**Background**

Householders and electricians need mains outlets in bathrooms, cellars, garages and under veranda roofs, where walls are solid and spray is common. We want a surface-mounted, splashproof, lidded double socket outlet for two earthed plugs. It needs no switch.

**Goals**

- 200,000 a year, at a factory cost of no more than 2.80 euros, packed.
- An empty outlet stays covered while its neighbour is in use.
- A lid opens at least 90 degrees with one finger, at 5 N or less, and shuts by itself from any position.
- IP54 on the wall with no plug in, at -25 to +40 °C. Water that does get in can be let out.
- The cable may come from above or below. Unused openings are closed as delivered.

**Constraints**

- No more than 130 mm long, 80 mm wide and 60 mm off the wall when shut; no more than 210 g, as the fitter holds it up with one hand.
- 250 V, 16 A in all, on a circuit protected at 16 A.
- Outlets to CEE 7/3: well 38 to 39 mm across and 17.5 mm deep; pins of 4.0 or 4.8 mm, 19 mm long, on 19 mm centres; earth strips of the plug 32 to 33 mm apart.
- Each pin contact holds a 3.8 mm gauge with at least 2 N; a plug comes out with at most 54 N.
- At least 3 mm between poles and from each pole to earth.
- Cables 7 to 14 mm across; two conductors of 1.5 to 2.5 mm² at each terminal, so that the circuit can loop on.
- Fixed by two 4 mm wall screws.
- It withstands 100 N on a plug pushed home. An open lid pushed 20 N further stays on and still shuts.

We have moulding shops for thermoplastics and thermosets, a press shop, a tool room and assembly lines. Regular suppliers do die casting, technical ceramics, rubber, springs, plating, turned parts, printing and standard fasteners.

---

**What the plug fixes**

The well takes 17.5 mm of depth and the pins another 19, so 36.5 of the 60 mm are spoken for. I set the well floor 32.5 from the wall, which puts the pin tips at 13.5, and the rim at 50. The lid closes the box at 52.8.

The outlets sit side by side, 55 apart. Two 39 mm wells then leave 16 between them, enough for a lid edge and a wall on each side.

The housing is plastic. The base alone has about 40 cm³ of material. In die-cast aluminium (2.7 g/cm³ against 1.2) it would add 60 g to the product's 168 g and break the 210 g limit, and it would need earthing. I choose flame-retardant polycarbonate (PC V0), which stays tough at -25 °C and bears the strain of a snap fit.

**One lid or two**

One wide lid saves a hinge and a spring, but a plug in one outlet then holds it open over the other. Each outlet therefore gets its own lid, 46.9 wide in a recess of 47.5.

**Where the cable comes in**

At a short end, the cable has to turn beside the contact insert, whose ears reach 51 from the middle. With 4 for the entry and 20 for the cores to bend, that end lies at 75. With 57.5 at the other end the box is over 132 long, against a limit of 130. The entries go in the long sides, top and bottom, where a cable has 21 mm free in front of the insert.

Each entry is a soft plate with a closed 0.7 membrane. The fitter cuts it along a moulded ring to suit the cable.

**Shutting a lid that hangs**

The box hangs with its hinges uppermost. Gravity helps an open lid, but near the shut position the lid's weight hangs almost straight below the hinge and presses nothing on the rim. It needs a spring.

A flat leaf is cheapest. The swing needs about 88 N mm x 1.76 rad = 155 N mm. A cantilever leaf at 1,000 MPa stores σ²/18E = 0.29 N mm per mm³, so it needs 530 mm³. At 0.3 thick that is a sheet of 47 x 38, which would cover the well.

A torsion spring fits along the hinge: 1.0 stainless wire, 20 coils, 5.6 mean diameter. Its rate is Ed⁴/64DN = 27 N mm per radian. Wound 140 degrees with the lid shut, it gives 65 N mm, or 1 N at the lip 62 away. At 101 degrees it gives 112 N mm, or 1.8 N. A small leaf in the cover only cushions the last 6 degrees.

**A hinge without a pin**

A steel hinge pin through cover and lid has to be threaded through both on the line. Instead, two 4 mm pivots are moulded on the recess walls, and the lid's legs snap over them by 0.85 each. The spring rides on a bought 4 x 30 dowel pin, which the far pivot shuts into the lid.

The hard case is an open lid pushed with 20 N at its lip. The heel meets the stop only 5 from the hinge axis, so the stop sees 20 x 62 / 5 = 250 N and each pivot about 135 N. The eyes therefore have a wall of 1.9 on the side where the pivots then bear, against 1.4 beside it.

**Keeping spray out**

A gasket at the seam and under each lid means three more parts to make and lay in. The cost aim decides for labyrinths. At the seam a tongue 1 thick and 1.5 high stands in a rebate with 0.15 free on its outer side. Each lid rests on the raised rim of its well, and its skirt hangs 4.3 below that rim. The cover screws sit in the recesses, under the lids.

Four thin knock-outs lie at the wall edge. The fitter opens a lower one as a drain.

**Contacts for two outlets**

Separate contacts joined by wires would add joints that can heat up. One bronze rail per pole carries two pairs of jaws and a terminal pad. Its bar is 0.7 x 7.4 = 5.2 mm²; the narrowest sections, beside the terminal hole and in the strips that lead to the jaws, are 3.4 mm². Bronze conducts only about a seventh as well as copper, so heat decides whether that is enough. At 16 A, the 32 mm of bar from the terminal to the farther jaws makes about 0.2 W.

The jaws stand 2.8 open. A 4.8 pin moves each arm 1.0. An arm 5.2 x 0.7 and 12.6 long presses with 25 N if its root is rigid, and with about 12 N if the floor of the jaw flexes too.

The earth contact is a bow with tips 29 apart, 44 from the wall. When the plug's face gets there, the pins are still 1 mm short of the jaws, so earth makes first and breaks last. A flat brass link joins both bows and carries the earth terminal.

**What holds the live parts**

Steatite is the classic insert. Fired to ±1%, it varies by ±0.9 over 87.6 mm, and grinding it costs money. Pressed melamine also does not melt at a hot contact and comes out of the mould to size, so the cost aim settles it. A cap of glass-filled PBT (PBT-GF30 V0) closes the insert and forms the pin holes. Two rivets hold bows, cap and body together.

**Tools and bought parts**

At 200,000 a year, moulds and progressive dies pay. Base and cap need plain two-part moulds with draft. The cover needs a slide under its pivots, and the lid needs slides for its eyes. The entries are moulded in TPE. The melamine body has thick walls and no undercuts. Rails, bows and leaves come from strip; the link is simply pierced and blanked. Screws, M3 square nuts, rivets and dowel pins are standard.

**Putting it together**

The link is welded to the bows. Nuts and rails drop into the body, then cap, third nut and earth parts follow, and the rivets close the stack. The terminal screws go in, and the insert is screwed into the base. The entries slide into their slots, and the cover goes down over the earth tips and is screwed on. The leaves are pressed in. Each lid gets its spring and dowel pin, with the spring held wound on a lug, and is pressed on shut. A ramp in the cover then lifts the spring off the lug.

**Check against the brief**

- Size: met, 115 x 71.3 x 52.8 over the entry rings, of 130 x 80 x 60.
- Mass: met, 168 g of 210.
- Empty outlet covered: met, one lid each.
- Lid: opening met, 101 degrees against 90. Force met by calculation, 1.0 to 1.8 N from the spring; the leaf may raise the end to 2.5 N, of 5 allowed. The spring pushes shut at every angle.
- CEE 7/3 well: met as drawn, 17.5 deep, with pin holes of 5.5 on 19 centres. It is 38.2 across at the floor and 39 at the mouth, right at the limit, so the mould must not come out larger there: the mouth has to be drawn smaller by the mould's tolerance. The earth tips, 29 apart, press on strips 32 to 33 apart.
- Distances: open. Through air, walls of the insert stand across the closest places. Straight through those walls it is 3.05 between poles as drawn, which play can bring under 3, and 2.85 from a 4.8 plug pin to the earth link, which misses the 3 asked. The link must become narrower and the rails' bars move outward, unless the buyer counts only paths through air, which is still to be asked.
- 16 A: not shown yet; temperature rise to be worked out for rails, jaws and terminals, and to be tested.
- Gauge: to be tested. At a friction of 0.17 I expect 2 to 4 N, tight at the low end, where 2 is the least allowed. The jaws must therefore stand closer than 2.8.
- Plug withdrawal: to be tested; below 40 N even at a friction of 0.3, of 54 allowed.
- Cables from above or below, terminals and wall screws: met. Both entries are closed as delivered, and a conductor fits at each side of every terminal screw, with 2.0 for the 1.8 of a solid 2.5 mm². The membrane is 16.9 across for a 14 cable, and the wall holes are 4.5.
- Drainage: met, once the fitter opens a lower knock-out.
- IP54, from -25 to +40 °C: to be tested. It rests on labyrinths alone, and holds only on a wall with the lids shut.
- 100 N on a plug: to be tested.
- 20 N on an open lid: to be tested. I estimate that the lid flexes 12 degrees and comes back within 1, with local yielding at the eyes and pivots. That is allowed as long as the lid stays on and still shuts. If the test shows otherwise, the eyes and pivots must become thicker, or the stop lie farther from the axis.
- Lid snap: the legs strain by an estimated 3%, of about 4 that PC allows. First samples need a pull-off test.
- Cost: not costed, so the 2.80 euros are not shown; parts, assembly and packing are still to be priced. Labyrinths, moulded pivots, the melamine insert and one-piece rails serve it.

design.py (build123d, millimetres) builds the pieces and their assembly, and ends with product, the parts list, where each made piece names the folder of its shop programs. Its other words: bodies: what moves as one, the first standing still; joins: how the copies of a body hold; joints: a tree, each at 0 in the pose drawn; holds_by: the pair that keeps a setting, or hand, or load; flexible: thin and springy; stops: copies that meet at the end of a range; springs: their two ends; order: each copy with the way it comes from, and how far; show: about six seconds of the product at work; stands: false if it is held, hung or bolted down; mounted: what a wall, door or bench holds; set: formed after fitting; bends: pressed aside as the other moves; yearly: how many are made in a year; spec: the ratings, loads, sizes and flows of such a product; turn: leaves its place by turning.

FILE: design.py
"""Surface-mount splashproof double socket, 16 A 250 V, with two sprung lids."""
from functools import cache
from math import cos, dist, radians, sin, tan

from build123d import *


# Housing
WIDTH, LENGTH, CORNER = 70, 115, 9.5
SEAM, TOP, CROWN, EDGE = 34, 52.8, 140, 4.5
DRAFT, FINE = 1.25, 0.6
PITCH = 55
SOCKETS = (-PITCH / 2, PITCH / 2)
DRAIN_Y, DRAIN_W, DRAIN_H = 39.3, 6, 6.5
KNOCK_OUT, LAND = 1.2, 0.4  # a knock-out is a plate set inward, so that it hangs on a thin land; behind a notch it opens a drain of 26 mm2
HEAD_ROOM, COVER_SCREWS = 5.9, ((-18.3, -48.2), (18.3, 48.2))
WALL, FLOOR, SKIN, THIN = 2.2, 2, 1.6, 1.5
TONGUE, TONGUE_H, GAP = 1, 1.5, 0.15  # labyrinth at the seam
SCREW_SEAT, BOSS_TOP, BOSS_D, PILOT, PILOT_DEEP, CLEAR = 40.5, 30, 6.2, 2.5, 9.5, 3.2
WALL_HOLE, WALL_HOLES = 4.5, ((18, -45), (-18, 45))  # knock-outs for wall screws of 4, whose heads shut them again
HEAD_WELL, HEAD_WELL_Z = 9, 7  # keeps the cores off the wall screw's head
DEEP = 20  # a level below all that hangs from the cover

# Lid recess, finger scallop and hinge
RECESS_Z, RECESS_FRONT, RECESS_HALF, RECESS_R = 45.2, -28.2, 23.75, 7
SCALLOP_Z, SCALLOP_HALF, SCALLOP_RISE, SCALLOP_FALL = 46.8, 18, 3.7, 0.25
TROUGH_X, TROUGH_R, LEDGE_Z, SILL_Z, OPEN = 23.3, 7.1, 38.7, 38.5, 101
PIVOT_X, PIVOT_Z, PIVOT_D, PLAY = 29, 43, 4, 0.2
PIVOT_HOLE, PIVOT_Y, PIVOT_FLAT, LEAD_IN = PIVOT_D + PLAY, 22.6, 0.8, 30  # the lid's legs snap over two moulded pivots

# Socket face to CEE 7/3
RIM_Z, WELL_DEPTH, WELL_D, RIM_D = 50, 17.5, 39, 41.2
WELL_Z = RIM_Z - WELL_DEPTH
PIN_Y, PIN_HOLE, COLLAR_D, COLLAR_HOLE = 9.5, 5.5, 9.8, 10.4
GUIDE_SPAN, GUIDE_GAP, GUIDE_Z = 33.5, 6, 47.3
SLOT_W, SLOT_X, SLOT_Z, HOOD_W = 4.2, (15.3, 22.2), 48.4, 9
FLARE = 1.2  # leads the earth tips into their slots from below

# Lid
LID_GAP, LID_EDGE, SKIRT_Y, SKIRT_Z, SKIRT_T = 0.3, 0.6, 22.3, 45.7, 1.2
HEEL_X, HEEL_Z, HEEL_STEP, NOTCH_W, NOTCH_H = 34.8, 39.5, 47.5, 10, 2
LIP_Z, LIP_R, LIP_UNDER = 52.2, 55, 49.5
LIP = ((RECESS_FRONT + LID_GAP, 14), (-31, 8), (-33, 0))
LEG_R, LEG_TIP, LEG_T, LEG_FREE = 3.5, 4, 1.7, 4.6
DAM_X, DAM_T = 24.35, 1.3
DAM = ((8.5, -21.6), (DAM_X, -9.5), (DAM_X, 21.7))  # closes the skirt on the hinge side
RIBS, RIB_R, PARK_Y, PARK_Z = (-8.3, -5.1, 18.8), 5.4, -4, 41.2  # end stop and seats of the arbor; the lug that keeps the spring wound until the lid is fitted
CAM_X, CAM_Y, CAM_Z, CAM_D = 30.4, -16.6, 44, 2.2  # bears on the leaf
STOP_X = PIVOT_X + (HEEL_X - PIVOT_X) * cos(radians(OPEN)) + (HEEL_Z - PIVOT_Z) * sin(radians(OPEN))

# Lid leaf, from the pivot: it stands in the cover, cushions the last 6 degrees of opening and throws the lid back
LEAF_T, LEAF_R, LEAF_Y = 0.3, 1.2, -19.6
FLANGE_EDGE, TIP_EDGE = ((0.3, -3.9), (-5, 4.9)), ((-12.5, 3.5), (-12.5, 2.4))
LEAF_FOOT, LEAF_SEAT, LEAF_END, LEAF_BITE = (TIP_EDGE[1][0], -7), -2.6, -7, 0.08  # pressed into a slot
LEAF_OUTLINE = (*FLANGE_EDGE, *TIP_EDGE, (LEAF_FOOT[0], LEAF_END + 0.8), (LEAF_FOOT[0] + 0.4, LEAF_END), (LEAF_FOOT[1] - 0.4, LEAF_END),
                (LEAF_FOOT[1], LEAF_END + 0.8), (LEAF_FOOT[1], LEAF_SEAT), (-3, LEAF_SEAT))
LEAF_HOLE, LEAF_HOLE_AT = 3.2, (-6, 0.7)
LEAF_FOLDS = ((FLANGE_EDGE, -90, ((0, 0), (2.8, 0), (2.8, 2.4), (1.2, 3.6), (1.2, dist(*FLANGE_EDGE)), (0, dist(*FLANGE_EDGE)))),
              (TIP_EDGE, -30, ((0, 0), (1.1, -0.9), (1.5, -0.5), (0.7, dist(*TIP_EDGE)), (0, dist(*TIP_EDGE)))))

# Lid spring: it shuts the lid from every angle, with 65 N mm on the rim (1 N at the lip) and 110 at the stop
# One foot lies along the lid's dam, the other reaches through the heel's notch and lies along the cover's stop
WIRE, COIL_R, COIL_PITCH, COILS, PRELOAD = 1, 2.8, 1.05, 20, 140
SPRING_LEG, SPRING_FOOT, FOOT_R, LID_LEG_AT, COVER_LEG_AT, COIL_Y = 5.7, 6, 2, 188, 166.5, 17.4
ARBOR, ARBOR_Y = 30, -7.6

# Cable entry, for cables of 7 to 14
ENTRY_HALF, ENTRY_Z, ENTRY_R, RING_Z = 14.5, 6.5, 2, 17.7
RINGS, RING_W, RING_H = (3.3, 6.3, 9.2), 1.5, 0.8
MEMBRANE, RAIL_X, RAIL_W, ENTRY_BACK, SQUEEZE = 0.7, 32.5, 1.5, 30.6, 0.4

# Twin insert; the cores cross over it, or under its waist
FOOT_Z, CONTACT_Z, POST_Z, PAD_Z, BODY_Z, CAP_Z = 6, 8, 10, 22, 26, 28.5
BODY_X, BODY_Y, BODY_R, WAIST, CAP_X, BODY_STEP = 9, 43.8, 1.5, 11.2, 10, (5, 25)
EAR_Y, EAR_D, EAR_T = 47.5, 7, 6
JAW_ROOM, JAW_ROOM_X, RAIL_ROOM = (9.8, 9.6), 2, 2
RIVET_D, RIVET_HOLE, RIVET_ROOM, RIVET_GRIP = 3, 3.1, 6.2, 8.2
WING_X, WING_W, WING_Z = 22, 9.4, 30.7  # the cap's wings bear the earth arms and close the earth slots from below

# Terminals: a straight end of 1.5 to 2.5 mm2 goes under the clamp plate at each side of the slackened screw
TERMINAL_X, TERMINAL_Y, PAD, PAD_R = 14, -14, 8, 0.8
CHANNEL, TOWER, SCREW_ROOM, SCREW_ROOM_Z = PAD + 0.4, (11, 12.4), 4, 15
PLATE, PLATE_T, PLATE_LIP = (7.2, PAD), 0.9, 0.6
NUT, NUT_T = 5.5, 1.8  # DIN 562 M3

# Contact rail, one for each pole: a bar of 5 mm2 with a terminal pad and two pairs of jaws
# The jaws stand 2.8 open and press CEE 7 pins of 4 to 4.8 with 8 to 14 N; centre line of a jaw (y, z)
CONTACT_T, CONTACT_R, JAW_W, TAIL_W, TAIL_R, RISER_X, BAR = 0.7, 1.4, 5.2, 4.8, 2.1, 6, (3.8, 11.2)
JAW = ((4.2, 0), (4.2, 3.5), (1.6, 12.8), (3.1, 15.4))
JAWS = tuple(y - PIN_Y for y in SOCKETS)
CONTACT_TAIL = ((0, 0), (RISER_X, 0), (RISER_X, PAD_Z - CONTACT_Z), (TERMINAL_X + PAD / 2, PAD_Z - CONTACT_Z))

# Earth bow, its tips 29 apart to CEE 7/3: it presses a plug of 32 to 33 with 7 to 10 N; centre line of an arm (x, z)
BOW_T, BOW_R, BOW_W = CONTACT_T, CONTACT_R, 3.7
ARM = ((19.6, 0), (19.6, 20.7), (14.1, 15.2), (16, 13.3))
BOW_HUB, RIVET_Z = 6.8, CAP_Z + BOW_T - RIVET_GRIP

# Earth link of 3.2 mm2, spot-welded to both bows, with the earth terminal in its middle
LINK_T, LINK_W, LINK_X, LINK_Z = BOW_T, 4.5, 7.5, CAP_Z + BOW_T
EARTH_LINK = ((-LINK_X, -(PITCH + BOW_W) / 2), (-LINK_X, 0), (LINK_X, 0), (LINK_X, (PITCH + BOW_W) / 2))

UP, DOWN = (Align.CENTER, Align.CENTER, Align.MIN), (Align.CENTER, Align.CENTER, Align.MAX)
SUBTRACT, INTERSECT = Mode.SUBTRACT, Mode.INTERSECT


def lean(height, angle=DRAFT):
    return height * tan(radians(angle))


def prism(width, length, radius, z0, z1, draft, at=(0, 0)):
    """A block with rounded corners that has its sizes at z0 and narrows toward z1; a negative draft widens it."""
    if draft < 0:
        grow = lean(abs(z1 - z0), -draft)
        return prism(width + 2 * grow, length + 2 * grow, radius and radius + grow, z1, z0, -draft, at)
    with BuildPart() as block:
        with BuildSketch(Plane((*at, z0), (1, 0, 0), (0, 0, z1 - z0))):
            RectangleRounded(width, length, radius) if radius else Rectangle(width, length)
        extrude(amount=abs(z1 - z0), taper=draft)
    return block.part


def peg(d, z0, z1, draft, at=(0, 0)):
    """A round boss or hole that has the diameter d at z0 and narrows toward z1."""
    way, high = Plane((*at, z0), z_dir=(0, 0, z1 - z0)), abs(z1 - z0)
    return Solid.make_cone(d / 2, d / 2 - lean(high, draft), high, way) if draft else Solid.make_cylinder(d / 2, high, way)


def along_hinge(d, y0, y1, draft=0):
    return Pos(PIVOT_X, 0, PIVOT_Z) * Rot(-90, 0, 0) * peg(d, y0, y1, draft)


def crown(inset):
    """All that lies under the crowned top."""
    return Solid.make_cylinder(CROWN - inset, 2 * LENGTH, Plane((0, LENGTH, TOP - CROWN), (1, 0, 0), (0, -1, 0)))


def plan(inset, z0, z1, draft=DRAFT):
    """The housing's outline at the seam, set in by inset."""
    return prism(WIDTH - 2 * inset, LENGTH - 2 * inset, CORNER - inset, z0, z1, draft)


def entry_outline(inset, x, top=SEAM + 3):
    """The U of a cable entry, from x outward."""
    half, foot = ENTRY_HALF - inset, ENTRY_Z + inset
    low, high = half - lean(SEAM - foot, FINE), half + lean(top - SEAM, FINE)
    with BuildPart() as block:
        with BuildSketch(Plane.YZ.offset(x)) as u:
            Polygon((-low, foot), (low, foot), (high, top), (-high, top), align=None)
            fillet(u.vertices().group_by(Axis.Y)[0], max(ENTRY_R - inset, 0.8))
        extrude(amount=WIDTH)
    return block.part


def rail(inset):
    """The tongue round an entry slot, which the groove of the entry slides over."""
    return prism(TONGUE, 2 * (ENTRY_HALF + RAIL_W), 0, SEAM, 1, -FINE, (RAIL_X, 0)) - entry_outline(inset, 0)


@cache
def base_outside():
    """The solid tub, with the hollows of the knock-outs and the cores of the screw bosses."""
    with BuildPart() as tub:
        add(plan(0, SEAM, 0))
        with GridLocations(WIDTH - 2 * lean(SEAM), 2 * DRAIN_Y, 2, 2):
            add(prism(2 * (WALL - LAND), DRAIN_W, 0, 0, DRAIN_H, DRAFT), mode=SUBTRACT)
        with Locations(*WALL_HOLES):  # a small tie feeds each plate
            add(peg(WALL_HOLE, 0, FLOOR - LAND, DRAFT) - prism(2, THIN, 0, FLOOR, FLOOR - KNOCK_OUT, FINE, (WALL_HOLE / 2, 0)), mode=SUBTRACT)
        with Locations(*COVER_SCREWS):
            add(peg(BOSS_D - 2, 0, BOSS_TOP - PILOT_DEEP - 2, FINE), mode=SUBTRACT)
    return tub.part


def make_base():
    with BuildPart() as base:
        add(plan(0, SEAM, 0))
        add(plan(WALL - TONGUE, SEAM, SEAM + TONGUE_H, 0))
        with BuildPart(mode=SUBTRACT) as hollow:
            add(plan(WALL, SEAM, FLOOR))
            fillet(hollow.edges().group_by(Axis.Z)[0], WALL / 2)
        add(plan(WALL, SEAM, SEAM + TONGUE_H, 0), mode=SUBTRACT)
        with PolarLocations(0, 2):
            add(entry_outline(0, ENTRY_BACK), mode=SUBTRACT)
            add(rail(RAIL_W))
        with GridLocations(WIDTH - 2 * (lean(SEAM) + WALL - LAND), 2 * DRAIN_Y, 2, 2):
            add(prism(2 * KNOCK_OUT, DRAIN_W, 0, 1, DRAIN_H, FINE))
        with Locations(*COVER_SCREWS):
            add(peg(BOSS_D, BOSS_TOP, 1, -FINE))
            add(peg(PILOT, BOSS_TOP, BOSS_TOP - PILOT_DEEP, FINE), mode=SUBTRACT)
        with PolarLocations(0, 2):  # posts under the insert's ears and terminals
            for at in ((0, EAR_Y), (TERMINAL_X, TERMINAL_Y)):
                add(peg(BOSS_D, POST_Z, 1, -FINE, at))
                add(peg(PILOT, POST_Z, FLOOR, FINE, at), mode=SUBTRACT)
        with Locations(*WALL_HOLES):
            add(peg(HEAD_WELL + 2 * THIN, 1, HEAD_WELL_Z, DRAFT))
            add(peg(HEAD_WELL, FLOOR, HEAD_WELL_Z, -DRAFT), mode=SUBTRACT)
            add(peg(WALL_HOLE, FLOOR, FLOOR - LAND + KNOCK_OUT, DRAFT))
        add(plan(0, SEAM, 0) - base_outside(), mode=SUBTRACT)
    return base.part


def dome(inset):
    """The cover's outer form with its two finger scallops, set in by inset."""
    low, high = SCALLOP_Z - inset, SCALLOP_Z - inset + SCALLOP_RISE
    with BuildPart() as form:
        add(plan(inset, SEAM, TOP + 1))
        add(crown(inset), mode=INTERSECT)
        fillet(form.faces().sort_by(Axis.Z)[-1].edges(), EDGE - inset)
        with BuildSketch(Plane.YZ.offset(RECESS_FRONT + 1)):
            with BuildLine(mode=Mode.PRIVATE) as dip:
                Spline((-SCALLOP_HALF, high), (0, low), (SCALLOP_HALF, high), tangents=((1, -0.1), (1, 0.1)))
                Polyline((SCALLOP_HALF, high), (0, TOP + 5), (-SCALLOP_HALF, high))
            with GridLocations(PITCH, 0, 2, 1):
                add(Face(dip.wire()))
        extrude(amount=10, dir=(-1, 0, -SCALLOP_FALL), mode=SUBTRACT)
    return form.part


def lid_plan(grow, z0, z1, draft):
    """The outline of a recess, open toward the hinge, grown by so much at the recess floor."""
    grow -= lean(RECESS_Z - z0, draft)
    return prism(LENGTH + 2 * grow, 2 * (RECESS_HALF + grow), RECESS_R + grow, z0, z1, -draft, (RECESS_FRONT + LENGTH / 2, 0))


def recess(grow):
    """The room for one lid: recess, hinge trough with its stop, and the slot that the leaf stands in."""
    floor, front, stop, ledge, sill = RECESS_Z - grow, TROUGH_X - grow, STOP_X - grow, LEDGE_Z - grow, SILL_Z - grow
    with BuildPart() as room:
        with BuildSketch(Plane.XZ):
            with Locations((PIVOT_X, PIVOT_Z)):
                Circle(TROUGH_R + grow)
            Polygon((0, 0), (stop, 0), (stop, TOP), (0, TOP), align=None, mode=SUBTRACT)
            Polygon((-WIDTH, floor), (front, floor), (front + 0.1, ledge), (PIVOT_X, ledge), (PIVOT_X, sill),
                    (WIDTH, sill), (WIDTH, TOP + 1), (-WIDTH, TOP + 1), align=None)
        extrude(amount=PITCH / 2, both=True)
        with Locations((PIVOT_X + sum(LEAF_FOOT) / 2, LEAF_Y)):
            foot = LEAF_FOOT[1] - LEAF_FOOT[0] + 2 * grow
            add(prism(foot + 3.4, 2.4 + 2 * grow, 0.4 + grow, RECESS_Z, PIVOT_Z + LEAF_SEAT - grow, FINE, (0.7, -0.4)))
            add(prism(foot - LEAF_BITE, 1.2 + 2 * grow, 0.4 + grow, PIVOT_Z + LEAF_SEAT, PIVOT_Z + LEAF_END - 0.5 - grow, grow and FINE))
        add(lid_plan(grow, DEEP, TOP + 1, FINE), mode=INTERSECT)
    return room.part


def well():
    """The bore that takes a CEE 7/4 or 7/7 plug, with its bevelled guide ribs."""
    with BuildPart() as bore:
        add(prism(WIDTH, GUIDE_SPAN, 0, GUIDE_Z - 1, WELL_Z, FINE))
        add(prism(WIDTH, GUIDE_SPAN, 0, GUIDE_Z - 1, GUIDE_Z, -45))
        add(prism(GUIDE_GAP, WIDTH, 0, WELL_Z, GUIDE_Z, -FINE))
        add(prism(WIDTH, WIDTH, 0, GUIDE_Z, RIM_Z, 0))
        add(peg(WELL_D, RIM_Z, WELL_Z, DRAFT), mode=INTERSECT)
    return bore.part


def pivot():
    """A pivot on the side wall of a recess, sloped on top to lead the lid's leg over it; a slide forms its flat and the shelf below."""
    with BuildPart() as stud:
        add(along_hinge(PIVOT_D, PIVOT_Y, RECESS_HALF + 1))
        with Locations((PIVOT_X - PIVOT_D / 2 + PLAY, 0, PIVOT_Z - PIVOT_FLAT)):
            Box(PIVOT_D, PITCH, PIVOT_D, align=(Align.MIN, Align.CENTER, Align.MIN), mode=INTERSECT)
        split(bisect_by=Plane((PIVOT_X, PIVOT_Y, PIVOT_Z + 0.3), z_dir=(0, -1, lean(1, LEAD_IN))), keep=Keep.BOTTOM)
        add(prism(2 * PIVOT_D, 4, 0, SILL_Z, SEAM, -FINE, (PIVOT_X - PIVOT_D / 2, PIVOT_Y + 2)))
    return stud.part


@cache
def cover_outside():
    """The solid cover, with what is formed from above."""
    with BuildPart() as socket:
        add(recess(0))
        with BuildPart(mode=SUBTRACT):  # rim and earth hoods
            add(peg(RIM_D, RIM_Z, RECESS_Z - 1, -DRAFT))
            add(prism(2 * TROUGH_X - 0.1, HOOD_W, 0.6, RECESS_Z - 1, RIM_Z, FINE))
            add(crown(THIN + 0.1), mode=INTERSECT)
        add([pivot(), pivot().mirror(Plane.XZ)], mode=SUBTRACT)
        with BuildSketch(Plane.XZ):  # ramp that lifts the spring off its lug as the lid is pressed in
            Polygon((STOP_X, LEDGE_Z), (TROUGH_X, LEDGE_Z + (STOP_X - TROUGH_X) / lean(1, LEAD_IN)), (TROUGH_X, LEDGE_Z), align=None)
        extrude(amount=NOTCH_W / 2, both=True, mode=SUBTRACT)
        add(well())
    with BuildPart() as solid:
        add(dome(0))
        add(plan(WALL + GAP, SEAM, DEEP))
        with GridLocations(0, PITCH, 1, 2):
            add(socket.part, mode=SUBTRACT)
        with Locations(*COVER_SCREWS):
            add(peg(HEAD_ROOM, RECESS_Z, SCREW_SEAT, FINE), mode=SUBTRACT)
    return solid.part


def cover_room():
    """What is formed from below: the hollow, the earth slots and the holes."""
    rebate = SEAM + TONGUE_H + PLAY
    with BuildPart() as walls:
        add(recess(SKIN))
        add(peg(WELL_D + 2 * SKIN, RECESS_Z, WELL_Z - THIN, DRAFT))
        add(prism(2 * (SLOT_X[1] + SKIN), SLOT_W + 2 * SKIN, 0, RECESS_Z, SEAM + 1, FINE))
    with BuildPart() as windows:
        with PolarLocations(sum(SLOT_X) / 2, 2):
            add(prism(SLOT_X[1] - SLOT_X[0], SLOT_W, 0, SLOT_Z, DEEP, -FINE))
            add(prism(SLOT_X[1] - SLOT_X[0], SLOT_W, 0, WELL_Z - THIN + FLARE, WELL_Z - THIN - 1, -45))
        with GridLocations(0, 2 * PIN_Y, 1, 2):
            add(peg(COLLAR_HOLE, WELL_Z, DEEP, 0))
    with BuildPart() as room:
        add(dome(WALL))
        add(plan(WALL, SEAM, DEEP, 0))
        with GridLocations(0, PITCH, 1, 2):
            add(walls.part, mode=SUBTRACT)
        with Locations(*COVER_SCREWS):  # pillars
            add(peg(HEAD_ROOM + 2 * THIN, RECESS_Z, SCREW_SEAT - 2, DRAFT), mode=SUBTRACT)
            add(peg(CLEAR + 2 * WALL, SCREW_SEAT, BOSS_TOP, DRAFT), mode=SUBTRACT)
            add(peg(CLEAR, SCREW_SEAT, BOSS_TOP, -FINE))
        with BuildPart():  # rebate for the tongue
            add(plan(WALL - TONGUE - GAP, rebate, DEEP, 0))
            add(plan(WALL + GAP, rebate, SEAM, 0), mode=SUBTRACT)
            add(plan(WALL + GAP, SEAM, DEEP), mode=SUBTRACT)
        with GridLocations(0, PITCH, 1, 2):
            add(windows.part)
    return room.part


def make_cover():
    with BuildPart() as cover:
        add(cover_outside())
        add(cover_room(), mode=SUBTRACT)
    return cover.part


def lid_form(inset):
    """The lid's crown, rolled heel and raised lip, set in by inset."""
    with BuildPart() as form:
        add(prism(2 * (HEEL_X - inset), LENGTH, 0, HEEL_Z, TOP + 1, DRAFT))
        add(crown(inset), mode=INTERSECT)
        fillet(form.edges().filter_by(Axis.Y).group_by(Axis.Z)[-1], EDGE - inset)
        with BuildPart():
            add(Solid.make_cylinder(LIP_R - inset, WIDTH / 2, Plane((-WIDTH / 2, 0, LIP_Z - LIP_R), (0, 1, 0), (1, 0, 0))))
            add(prism(WIDTH, PITCH, 0, RECESS_Z, TOP, 0), mode=INTERSECT)
    return form.part


@cache
def lid_outside():
    """The solid lid, with its finger lip."""
    with BuildPart() as solid:
        add(lid_plan(-LID_GAP, HEEL_Z, TOP + 1, 0))
        with BuildSketch(Plane.XY.offset(HEEL_Z)):
            with BuildLine():
                lip = Spline(*LIP, *[(x, -y) for x, y in LIP[1::-1]], tangents=((0, -1), (0, -1)))
                Polyline(lip @ 1, (0, 0), lip @ 0)
            make_face()
        extrude(amount=TOP + 1 - HEEL_Z, dir=(0, 0, 1))
        add(lid_form(0), mode=INTERSECT)
        walls = solid.faces().filter_by(lambda face: abs(face.normal_at().Z) < 0.001)
        fillet([edge for edge in walls.edges() if edge.center().Z > HEEL_Z and abs((edge % 0.5).Z) < 0.99999], LID_EDGE)
    return solid.part


def arbor_ribs():
    """Three ribs across the heel, with 3.3 of plastic all round the arbor, and the lug on which the spring's free leg waits."""
    with BuildPart() as ribs:
        for y in RIBS:
            add(prism(WIDTH, SKIRT_T, 0, PIVOT_Z - RIB_R, TOP, -FINE, (PIVOT_X, y)))
        add(prism(2 * DAM_T, 3, 0, PARK_Z, TOP, -FINE, (DAM_X - DAM_T / 2 - 0.05, PARK_Y)))
        with BuildSketch(Plane.XZ), Locations((PIVOT_X, PIVOT_Z)):
            Circle(RIB_R)
            Trapezoid(2 * RIB_R, 10, 90 + FINE, align=(Align.CENTER, Align.MIN))
        extrude(amount=PITCH / 2, both=True, mode=INTERSECT)
    return ribs.part

def lid_leg():
    """A leg that springs over its pivot below the skirt, with the most plastic under its eye, where the stop pulls on it."""
    with BuildPart() as leg:
        with BuildSketch(Plane.XZ.offset(LID_GAP - RECESS_HALF)), Locations((PIVOT_X, PIVOT_Z)):
            Ellipse(LEG_R, LEG_TIP)
            Trapezoid(2 * LEG_R, 10, 90 + FINE, align=(Align.CENTER, Align.MIN))
        extrude(amount=2 * LEG_T)
        add(prism(LENGTH, 2 * (RECESS_HALF - LID_GAP - LEG_T), 0, PIVOT_Z, TOP, FINE), mode=SUBTRACT)
        add(prism(LENGTH, 2 * (RECESS_HALF - LID_GAP - LEG_T), 0, PIVOT_Z, DEEP, -FINE), mode=SUBTRACT)
        add(crown(THIN - PLAY), mode=INTERSECT)
    return leg.part


def lid_bores():
    """The eyes of the legs; the far one runs on through two ribs, for the arbor."""
    return along_hinge(PIVOT_HOLE, 1 - RECESS_HALF + LEG_T, -LENGTH), along_hinge(PIVOT_HOLE, ARBOR_Y + 1, LENGTH)


def make_lid():
    skirt = SKIRT_Y - RECESS_HALF
    with BuildPart() as lid:
        add(lid_outside())
        add(prism(LENGTH, PITCH, 0, HEEL_Z, HEEL_STEP, 0) - lid_plan(skirt, HEEL_Z, TOP, FINE), mode=SUBTRACT)
        add(prism(LENGTH, PITCH, 0, HEEL_Z, LIP_UNDER, 0) - lid_plan(-LID_GAP, HEEL_Z, TOP, 0), mode=SUBTRACT)
        with BuildPart(mode=SUBTRACT):  # the hollow
            add(lid_form(THIN))
            with BuildPart(mode=SUBTRACT):  # skirt and dam, which hang 4 below the rim all round it
                add(lid_plan(skirt, SKIRT_Z, TOP, FINE))
                add(lid_plan(skirt - SKIRT_T, RECESS_Z, TOP, -FINE), mode=SUBTRACT)
                add(prism(LEG_FREE, PITCH, 0, SKIRT_Z, TOP, FINE, (PIVOT_X, 0)), mode=SUBTRACT)  # the skirt runs into each leg, and from there into the heel
                with BuildSketch(Plane.XY.offset(TOP)):
                    with BuildLine():
                        FilletPolyline(*DAM, radius=2)
                    trace(line_width=DAM_T)
                extrude(amount=TOP - SKIRT_Z, dir=(0, 0, -1), taper=FINE)
            add(peg(RIM_D, RIM_Z, TOP, 0) - peg(WELL_D - 0.4, RIM_Z, TOP, 0), mode=SUBTRACT)  # ring that shuts on the rim
            add(arbor_ribs(), mode=SUBTRACT)
            with BuildPart(mode=SUBTRACT) as cam:
                add(peg(CAM_D, CAM_Z, TOP, -FINE, (CAM_X, CAM_Y)))
                fillet(cam.edges().sort_by(Axis.Z)[0], 1)
        add(arbor_ribs() & prism(LENGTH, PITCH, 0, HEEL_Z, SEAM, 0))  # the ribs reach below the heel, into the trough
        add([lid_leg(), lid_leg().mirror(Plane.XZ)])
        add(prism(2 * WALL, NOTCH_W, 0, HEEL_Z, HEEL_Z + NOTCH_H, 5, (HEEL_X, 0)), mode=SUBTRACT)
        add(lid_bores(), mode=SUBTRACT)
    return lid.part


def make_arbor():
    """A stainless dowel pin, shut in between the lid's last rib and the far pivot."""
    with BuildPart() as pin:
        Cylinder(PIVOT_D / 2, ARBOR, align=UP)
        chamfer(pin.edges().filter_by(GeomType.CIRCLE), 0.4)
    return pin.part


def make_leaf():
    with BuildPart() as leaf:
        with BuildSketch():
            Polygon(*LEAF_OUTLINE, align=None)
            with Locations(LEAF_HOLE_AT):
                Circle(LEAF_HOLE / 2, mode=SUBTRACT)
        extrude(amount=LEAF_T)
        for edge, angle, outline in LEAF_FOLDS:
            a, b, up = Vector(edge[0]), Vector(edge[1]), Vector(0, 0, 1)
            axis = Axis(a + up * (LEAF_T + LEAF_R), a - b) if angle > 0 else Axis(a - up * LEAF_R, b - a)
            revolve(Face(Wire.make_polygon([a, b, b + up * LEAF_T, a + up * LEAF_T])), axis, abs(angle))
            flange = Plane(a, (b - a).cross(up), up) * Face(Wire.make_polygon(outline))
            extrude(flange.rotate(axis, abs(angle)), LEAF_T, up.rotate(Axis((0, 0, 0), axis.direction), abs(angle)))
    return leaf.part


def spring_path(opened):
    """Foot, leg, coil, leg and foot of a lid spring round the z axis, with the lid opened so many degrees."""
    start = LID_LEG_AT - opened
    coil = Edge.make_helix(COIL_PITCH, (COILS + (COVER_LEG_AT - start) / 360) * COIL_PITCH, COIL_R).rotate(Axis.Z, start)
    first, last = (coil @ end + Vector(0, way * SPRING_LEG).rotate(Axis.Z, angle) for end, way, angle in ((0, -1, start), (1, 1, COVER_LEG_AT)))
    with BuildLine() as path:
        FilletPolyline(first + (0, 0, SPRING_FOOT), first, coil @ 0, radius=FOOT_R)
        add(coil)
        FilletPolyline(coil @ 1, last, last - (0, 0, SPRING_FOOT), radius=FOOT_R)
    return Wire(path.edges())


def make_spring(opened):
    """One spring in two states: preloaded under the shut lid, and wound further under the open one."""
    path = spring_path(opened)
    with BuildPart() as spring:
        with BuildSketch(Plane(path @ 0, z_dir=path % 0)):
            Circle(WIRE / 2)
        sweep(path=path)
    return spring.part


def make_entry():
    face = Plane((WIDTH / 2 - lean(SEAM - RING_Z), 0, RING_Z), (0, 1, 0), (1, 0, -lean(1)))
    with BuildPart() as entry:
        add(entry_outline(0.1, ENTRY_BACK, SEAM + SQUEEZE))
        add(plan(-lean(1), SEAM + 1, 0), mode=INTERSECT)
        add(prism(TONGUE, 2 * ENTRY_HALF - 0.2, 0, SEAM, SEAM + TONGUE_H + PLAY + SQUEEZE, 0, (WIDTH / 2 - WALL + TONGUE / 2, 0)))
        add(rail(RAIL_W - SQUEEZE), mode=SUBTRACT)
        with BuildSketch(face.offset(-SKIN)), Locations((0, 3)):  # hollow behind
            RectangleRounded(22.5, 23, ENTRY_R)
        extrude(amount=-5, mode=SUBTRACT)
        with BuildSketch(face.offset(-MEMBRANE)):
            Circle(RINGS[-1] - RING_W / 2)
        extrude(amount=-5, mode=SUBTRACT)
        for ring in RINGS:
            with BuildPart() as bead:
                with BuildSketch(face):
                    Circle(ring + RING_W / 2)
                    Circle(ring - RING_W / 2, mode=SUBTRACT)
                extrude(amount=RING_H)
                fillet(bead.faces().sort_by(Axis.X)[-1].edges(), 0.55)
    return entry.part


def nut_pocket(top, at):
    """Room for a nut under a pad at the level top, and for the screw's tip below it."""
    return prism(NUT + PLAY, NUT + PLAY, 0, top - NUT_T, top, -FINE, at) + peg(SCREW_ROOM, top, SCREW_ROOM_Z, FINE, at)


def make_insert_body():
    with BuildPart() as body:
        add(prism(2 * BODY_X, 2 * BODY_Y, BODY_R, POST_Z, BODY_Z, FINE))
        add(prism(EAR_D, 2 * EAR_Y + EAR_D, 3, POST_Z, POST_Z + EAR_T, FINE))
        with PolarLocations(0, 2):
            add(prism(2 * BODY_X, BODY_Y - WAIST, BODY_R, POST_Z, FOOT_Z, FINE, (0, (BODY_Y + WAIST) / 2)))
            for end in (FOOT_Z, BODY_Z):  # narrower beyond the end of a rail
                add(prism(PITCH, PITCH, BODY_R, POST_Z, end, -FINE, [at + PITCH / 2 for at in BODY_STEP]), mode=SUBTRACT)
            add(peg(CLEAR, POST_Z, POST_Z + EAR_T, -FINE, (0, EAR_Y)), mode=SUBTRACT)
            add(prism(TOWER[0] + 2 * BODY_R, TOWER[1], BODY_R, POST_Z, BODY_Z, FINE, (TERMINAL_X - BODY_R, TERMINAL_Y)))  # terminal tower
            add(prism(2 * (TERMINAL_X - RISER_X), CHANNEL, 0, PAD_Z, BODY_Z, -FINE, (TERMINAL_X, TERMINAL_Y)), mode=SUBTRACT)
            add(prism(TAIL_R + CONTACT_T, CHANNEL, 0, PAD_Z - TAIL_R, PAD_Z, -FINE, (RISER_X + TAIL_R / 2, TERMINAL_Y)), mode=SUBTRACT)
            add(nut_pocket(PAD_Z, (TERMINAL_X, TERMINAL_Y)), mode=SUBTRACT)
            add(prism(RAIL_ROOM, PITCH, 0, CONTACT_Z + BAR[0] - PLAY, BODY_Z, -FINE, (RISER_X, -PIN_Y)), mode=SUBTRACT)  # slot for a rail
            for y in JAWS:
                add(prism(*JAW_ROOM, 0.5, CONTACT_Z, BODY_Z, -FINE, (JAW_ROOM_X, y)), mode=SUBTRACT)
            add(prism(RIVET_ROOM, RIVET_ROOM, 0.5, FOOT_Z, RIVET_Z, FINE, (0, PITCH / 2)), mode=SUBTRACT)
            add(peg(RIVET_HOLE, RIVET_Z, BODY_Z, -FINE, (0, PITCH / 2)), mode=SUBTRACT)
        add(prism(RIVET_ROOM, 2 * WAIST - 1, 0.5, POST_Z, RIVET_Z, FINE), mode=SUBTRACT)
        add(peg(SCREW_ROOM, RIVET_Z, BODY_Z, -FINE), mode=SUBTRACT)
    return body.part


def make_insert_cap():
    with BuildPart() as cap:
        add(prism(2 * CAP_X, 2 * BODY_Y, BODY_R, BODY_Z, CAP_Z, FINE))
        with GridLocations(0, PITCH, 1, 2), GridLocations(0, 2 * PIN_Y, 1, 2):
            add(peg(COLLAR_D, CAP_Z, WELL_Z, FINE))
            add(peg(PIN_HOLE, BODY_Z, WELL_Z, -FINE), mode=SUBTRACT)
        chamfer(cap.edges().group_by(Axis.Z)[-1], 0.2)
        with GridLocations(0, PITCH, 1, 2):  # wings, grooved for the earth arms
            add(prism(2 * WING_X, WING_W, 1, BODY_Z, WING_Z, FINE) - prism(2 * CAP_X + 1, WIDTH, 0, CAP_Z, WELL_Z, -FINE)
                - prism(WIDTH, BOW_W + PLAY, 0, CAP_Z, WELL_Z, -DRAFT))
            add(peg(RIVET_HOLE, BODY_Z, CAP_Z, 0), mode=SUBTRACT)
        with PolarLocations(0, 2):  # feet that key the cap and hold the rails down
            for y in JAWS:
                add(prism(RAIL_ROOM - 2 * PLAY, TAIL_W, 0, BODY_Z, CONTACT_Z + BAR[1] + PLAY, FINE, (RISER_X - PLAY, y)))
        add(prism(PAD, CHANNEL + 2 * THIN, 0.5, CAP_Z, WELL_Z, FINE) - prism(WIDTH, CHANNEL, 0, LINK_Z, WELL_Z, -FINE))  # earth terminal
        add(nut_pocket(LINK_Z, (0, 0)), mode=SUBTRACT)
    return cap.part


def strip(line, plane, width, t, r):
    """A strip of thickness t bent along a centre line, with its underside on z = 0."""
    with BuildLine() as centre:
        FilletPolyline(*[(u, v + t / 2) for u, v in line], radius=r + t / 2)
    with BuildPart() as bent:
        with BuildSketch(plane):
            trace(centre.line, t)
        extrude(amount=width / 2, both=True)
    return bent.part


def both_sides(line):
    return (*[(-u, v) for u, v in line[::-1]], *line)


def make_contact_rail():
    foot, heel, knee, end = CONTACT_TAIL
    with BuildPart() as bus:
        with Locations((RISER_X, -PIN_Y, BAR[0])):
            Box(CONTACT_T, PITCH + TAIL_W, BAR[1] - BAR[0], align=UP)
        with Locations(*[(0, y) for y in JAWS]):
            add(strip(both_sides(JAW), Plane.YZ, JAW_W, CONTACT_T, CONTACT_R))
            add(strip((foot, heel, (RISER_X, BAR[0])), Plane.XZ, TAIL_W, CONTACT_T, TAIL_R))
        with Locations((0, TERMINAL_Y)):
            add(strip(((RISER_X, BAR[0]), knee, end), Plane.XZ, PAD, CONTACT_T, TAIL_R))
        fillet(bus.edges().filter_by(Axis.Z).group_by(Axis.X)[-1], PAD_R)
        with Locations((TERMINAL_X, TERMINAL_Y)):
            Hole(CLEAR / 2)
    return bus.part


def make_earth_bow():
    with BuildPart() as bow:
        add(strip(both_sides(ARM), Plane.XZ, BOW_W, BOW_T, BOW_R))
        Cylinder(BOW_HUB / 2, BOW_T, align=UP)
        Hole(RIVET_HOLE / 2)
    return bow.part


def make_earth_link():
    with BuildPart() as link:
        with BuildSketch():
            with BuildLine():
                FilletPolyline(*EARTH_LINK, radius=LINK_W / 2 + PAD_R)
            trace(line_width=LINK_W)
            RectangleRounded(PAD, PAD, PAD_R)
            Circle(CLEAR / 2, mode=SUBTRACT)
        extrude(amount=LINK_T, dir=(0, 0, 1))
    return link.part


def make_nut():
    with BuildPart() as nut:
        Box(NUT, NUT, NUT_T, align=UP)
        Hole(3 / 2)  # M3
    return nut.part


def make_clamp_plate():
    """The square washer that is captive on a terminal screw; two lips keep the conductors under it."""
    with BuildPart() as plate:
        Box(*PLATE, PLATE_LIP + PLATE_T, align=UP)
        fillet(plate.edges().filter_by(Axis.X).group_by(Axis.Z)[-1], PLATE_T)
        Box(PLATE[0], PLATE[1] - 1, PLATE_LIP, align=UP, mode=SUBTRACT)
        Hole(CLEAR / 2)
    return plate.part


def make_rivet():
    """Semi-tubular rivet 3 x 10, with its tip rolled over."""
    with BuildPart() as rivet:
        Cylinder(5.5 / 2, 0.9, align=UP)
        fillet(rivet.edges().group_by(Axis.Z)[-1], 0.7)
        Cylinder(RIVET_D / 2, RIVET_GRIP, align=DOWN)
        with Locations((0, 0, -RIVET_GRIP)):
            Cylinder(4.5 / 2, 0.5, align=DOWN)
            Cylinder(2.1 / 2, 1.2, mode=SUBTRACT)
    return rivet.part


def make_screw(d, length, head, point):
    """A pan head screw with a cross recess, its tip pointed over the length point."""
    with BuildPart() as screw:
        Cylinder(head / 2, 2.4, align=UP)
        fillet(screw.edges().group_by(Axis.Z)[-1], 1.1)
        Cylinder(d / 2, length, align=DOWN)
        chamfer(screw.edges().group_by(Axis.Z)[0], point)
        with Locations((0, 0, 2.4)), PolarLocations(0, 2, angular_range=180):
            Box(3, 0.7, 1.5, align=DOWN, mode=SUBTRACT)
    return screw.part


def on_hinge(y, opened):
    """The place of a lid at y, opened so many degrees."""
    return Pos(PIVOT_X, y, PIVOT_Z) * Rot(0, opened, 0) * Pos(-PIVOT_X, 0, -PIVOT_Z)


def spring_place(y):
    return Pos(PIVOT_X, y + COIL_Y, PIVOT_Z) * Rot(90, 0, 0)


if __name__ == "__main__":
    lid, leaf, arbor, entry, bus, bow = make_lid(), make_leaf(), make_arbor(), make_entry(), make_contact_rail(), make_earth_bow()
    nut, plate, rivet = make_nut(), make_clamp_plate(), make_rivet()
    terminal_screw, insert_screw, cover_screw = make_screw(3, 8, 5.6, 0.35), make_screw(2.9, 13, 5.5, 1.1), make_screw(2.9, 19, 5.5, 1.1)
    halves = (Rot(0, 0, 0), Rot(0, 0, 180))
    pads = [*[half * Pos(TERMINAL_X, TERMINAL_Y, PAD_Z) for half in halves], Pos(0, 0, LINK_Z)]
    hinges = (on_hinge(SOCKETS[0], OPEN), on_hinge(SOCKETS[1], 0))
    assembly = Compound(children=[
        Pos(0, 0, 0) * make_base(),  # Base-1
        Pos(0, 0, 0) * make_cover(),  # Cover-1
        *[hinge * lid for hinge in hinges],  # Lid
        *[Pos(PIVOT_X, y + LEAF_Y + LEAF_T / 2, PIVOT_Z) * Rot(90, 0, 0) * leaf for y in SOCKETS],  # Lid leaf
        spring_place(SOCKETS[0]) * make_spring(OPEN),  # Wound lid spring-1
        spring_place(SOCKETS[1]) * make_spring(0),  # Lid spring-1
        *[Pos(PIVOT_X, y + ARBOR_Y, PIVOT_Z) * Rot(-90, 0, 0) * arbor for y in SOCKETS],  # Spring arbor
        *[half * entry for half in halves],  # Cable entry
        Pos(0, 0, 0) * make_insert_body(),  # Insert body-1
        Pos(0, 0, 0) * make_insert_cap(),  # Insert cap-1
        *[half * Pos(0, 0, CONTACT_Z) * bus for half in halves],  # Contact rail
        *[Pos(0, y, CAP_Z) * bow for y in SOCKETS],  # Earth bow
        Pos(0, 0, LINK_Z) * make_earth_link(),  # Earth link-1
        *[Pos(0, y, CAP_Z + BOW_T) * rivet for y in SOCKETS],  # Rivet
        *[pad * Pos(0, 0, -NUT_T) * nut for pad in pads],  # Clamp nut
        *[pad * Pos(0, 0, CONTACT_T) * plate for pad in pads],  # Clamp plate
        *[pad * Pos(0, 0, CONTACT_T + PLATE_LIP + PLATE_T) * terminal_screw for pad in pads],  # Terminal screw
        *[Pos(0, y, POST_Z + EAR_T) * insert_screw for y in (-EAR_Y, EAR_Y)],  # Insert screw
        *[Pos(x, y, SCREW_SEAT) * cover_screw for x, y in COVER_SCREWS],  # Cover screw
    ])


def spring_tip(y, opened, end):
    return list((spring_place(y) * Pos(spring_path(opened) @ end)).position)


def copies(piece, count=2):
    return [f"{piece}-{n + 1}" for n in range(count)]


def put(names, side=(0, 0, 1)):
    return {"put": names, "from": list(side), "travel": 50}


def hinge_line(y):
    return {"at": [PIVOT_X, y, PIVOT_Z], "axis": [0, 1, 0]}


LIDS = ((1, "near lid", SOCKETS[0], OPEN, "Wound lid spring-1"), (2, "far lid", SOCKETS[1], 0, "Lid spring-1"))
WHITE = "#f0f0ee plastic"
TERMINAL = {"bought": "terminal screw M3x8 with captive square clamp washer", "material": "zinc steel", "finish": "zinc steel"}
product = {
    "name": "Splashproof double socket",
    "yearly": 200000,
    "pieces": {
        "Base": {"folder": "base", "material": "PC V0", "finish": WHITE},
        "Cover": {"folder": "cover", "material": "PC V0", "finish": WHITE},
        "Lid": {"folder": "lid", "material": "PC V0", "finish": WHITE},
        "Lid leaf": {"folder": "lid_leaf", "material": "stainless spring steel 301", "finish": "stainless steel", "flexible": True},
        "Lid spring": {"folder": "lid_spring", "material": "stainless spring steel 301", "finish": "stainless steel", "flexible": True},
        # the same part as the lid spring, listed apart because the open lid winds it further
        "Wound lid spring": {"folder": "lid_spring_wound", "material": "stainless spring steel 301", "finish": "stainless steel", "flexible": True},
        "Cable entry": {"folder": "cable_entry", "material": "TPE", "finish": "#ecece6 plastic"},
        "Insert body": {"folder": "insert_body", "material": "melamine", "finish": "#e8e4d8 plastic"},
        "Insert cap": {"folder": "insert_cap", "material": "PBT-GF30 V0", "finish": WHITE},
        "Contact rail": {"folder": "contact_rail", "material": "phosphor bronze", "finish": "bronze", "flexible": True},
        "Earth bow": {"folder": "earth_bow", "material": "phosphor bronze", "finish": "brass", "flexible": True},
        "Earth link": {"folder": "earth_link", "material": "brass C260", "finish": "brass"},
        "Spring arbor": {"bought": "ISO2338 4x30", "material": "stainless steel 304", "finish": "stainless steel"},
        "Rivet": {"bought": "semi-tubular rivet 3 x 10, oval head, steel, grips 8.2", "material": "zinc steel", "finish": "zinc steel", "grams": 0.6, "set": True},
        "Terminal screw": {**TERMINAL, "grams": 0.7, "threads": [{"male": True, "d": 3, "pitch": 0.5, "from": [0, 0, -PLATE_T], "to": [0, 0, -8]}]},
        "Clamp plate": {**TERMINAL, "grams": 0.4},
        "Clamp nut": {"bought": "square nut DIN 562 M3", "material": "zinc steel", "finish": "zinc steel", "grams": 0.35,
                      "threads": [{"male": False, "d": 3, "pitch": 0.5, "from": [0, 0, 0], "to": [0, 0, NUT_T]}]},
        "Insert screw": {"bought": "TAPPING 2.9x13"},
        "Cover screw": {"bought": "TAPPING 2.9x19", "material": "stainless steel 304", "finish": "stainless steel"},
    },
    "bodies": {"housing": ["Base-1"], **{name: [f"Lid-{n}", f"Spring arbor-{n}"] for n, name, *_ in LIDS}},
    "joins": [join for n in (1, 2) for join in ([f"Lid-{n}", "Cover-1", "snap"], [f"Lid leaf-{n}", "Cover-1", "press"],
                                                [f"Earth bow-{n}", "Earth link-1", "weld"], [f"Rivet-{n}", "Insert body-1", "stake"])],
    "joints": [{"name": name, "type": "hinge", "on": "housing", "moves": name, **hinge_line(y), "range": [-opened, OPEN - opened],
                "holds_by": "posed" if opened else "hand"} for _, name, y, opened, _ in LIDS],
    "stops": [{"joint": name, "at": end - opened, "between": [f"Lid-{n}", "Cover-1"]} for n, name, _, opened, _ in LIDS for end in (0, OPEN)],
    "bends": [[f"Lid leaf-{n}", f"Lid-{n}"] for n in (1, 2)],
    "springs": [{"copy": copy, "from": ["housing", spring_tip(y, opened, 1)], "to": [name, spring_tip(y, opened, 0)]} for _, name, y, opened, copy in LIDS],
    "order": [
        {"group": "earth", "steps": [{"put": copies("Earth bow")}, put(["Earth link-1"])]},
        {"group": "insert", "steps": [
            {"put": ["Insert body-1"]},
            put(copies("Clamp nut")),
            put(copies("Contact rail")),
            put(["Insert cap-1"]),
            put(["Clamp nut-3"]),
            put(["@earth"]),
            put(copies("Rivet")),
            *[put([f"Clamp plate-{n}", f"Terminal screw-{n}"]) for n in (1, 2, 3)]]},
        *[{"group": name, "steps": [
            {"put": [f"Lid-{n}"]},
            put([spring], Vector(0, 0, -1).rotate(Axis.Y, opened)),
            put([f"Spring arbor-{n}"], (0, 1, 0))]} for n, name, _, opened, spring in LIDS],
        {"put": ["Base-1"]},
        put(["@insert"]),
        put(copies("Insert screw")),
        put(copies("Cable entry")),
        put(["Cover-1"]),
        put(copies("Cover screw")),
        put(copies("Lid leaf")),
        {**put(["@near lid"]), "turn": {**hinge_line(SOCKETS[0]), "angle": -OPEN}},  # both lids are pressed in shut
        put(["@far lid"]),
    ],
    "show": [{"move": {"near lid": -OPEN}, "seconds": 1}, {"move": {"far lid": OPEN}, "seconds": 1.5}, {"move": {"near lid": 0}, "seconds": 1.5},
             {"move": {"far lid": 0}, "seconds": 1}],
    "stands": False,
    "mounted": ["Base-1"],

    # IP54 holds with the lids shut, by labyrinths at seam and rims; the building's 16 A breaker protects the circuit
    "spec": {"volts": 250, "watts": 4000, "ip": 54, "grams": 168, "size": [115, None, None], "loads": [
        {"on": "Cover-1", "newtons": 100, "way": [0, 0, -1], "at": [0, SOCKETS[0], WELL_Z]},  # a plug pushed home
        {"joint": "far lid", "newtons": 20},  # a lid pushed against its stop
        {"on": "Insert cap-1", "newtons": 54, "way": [0, 0, 1]}]},  # a plug pulled out
}
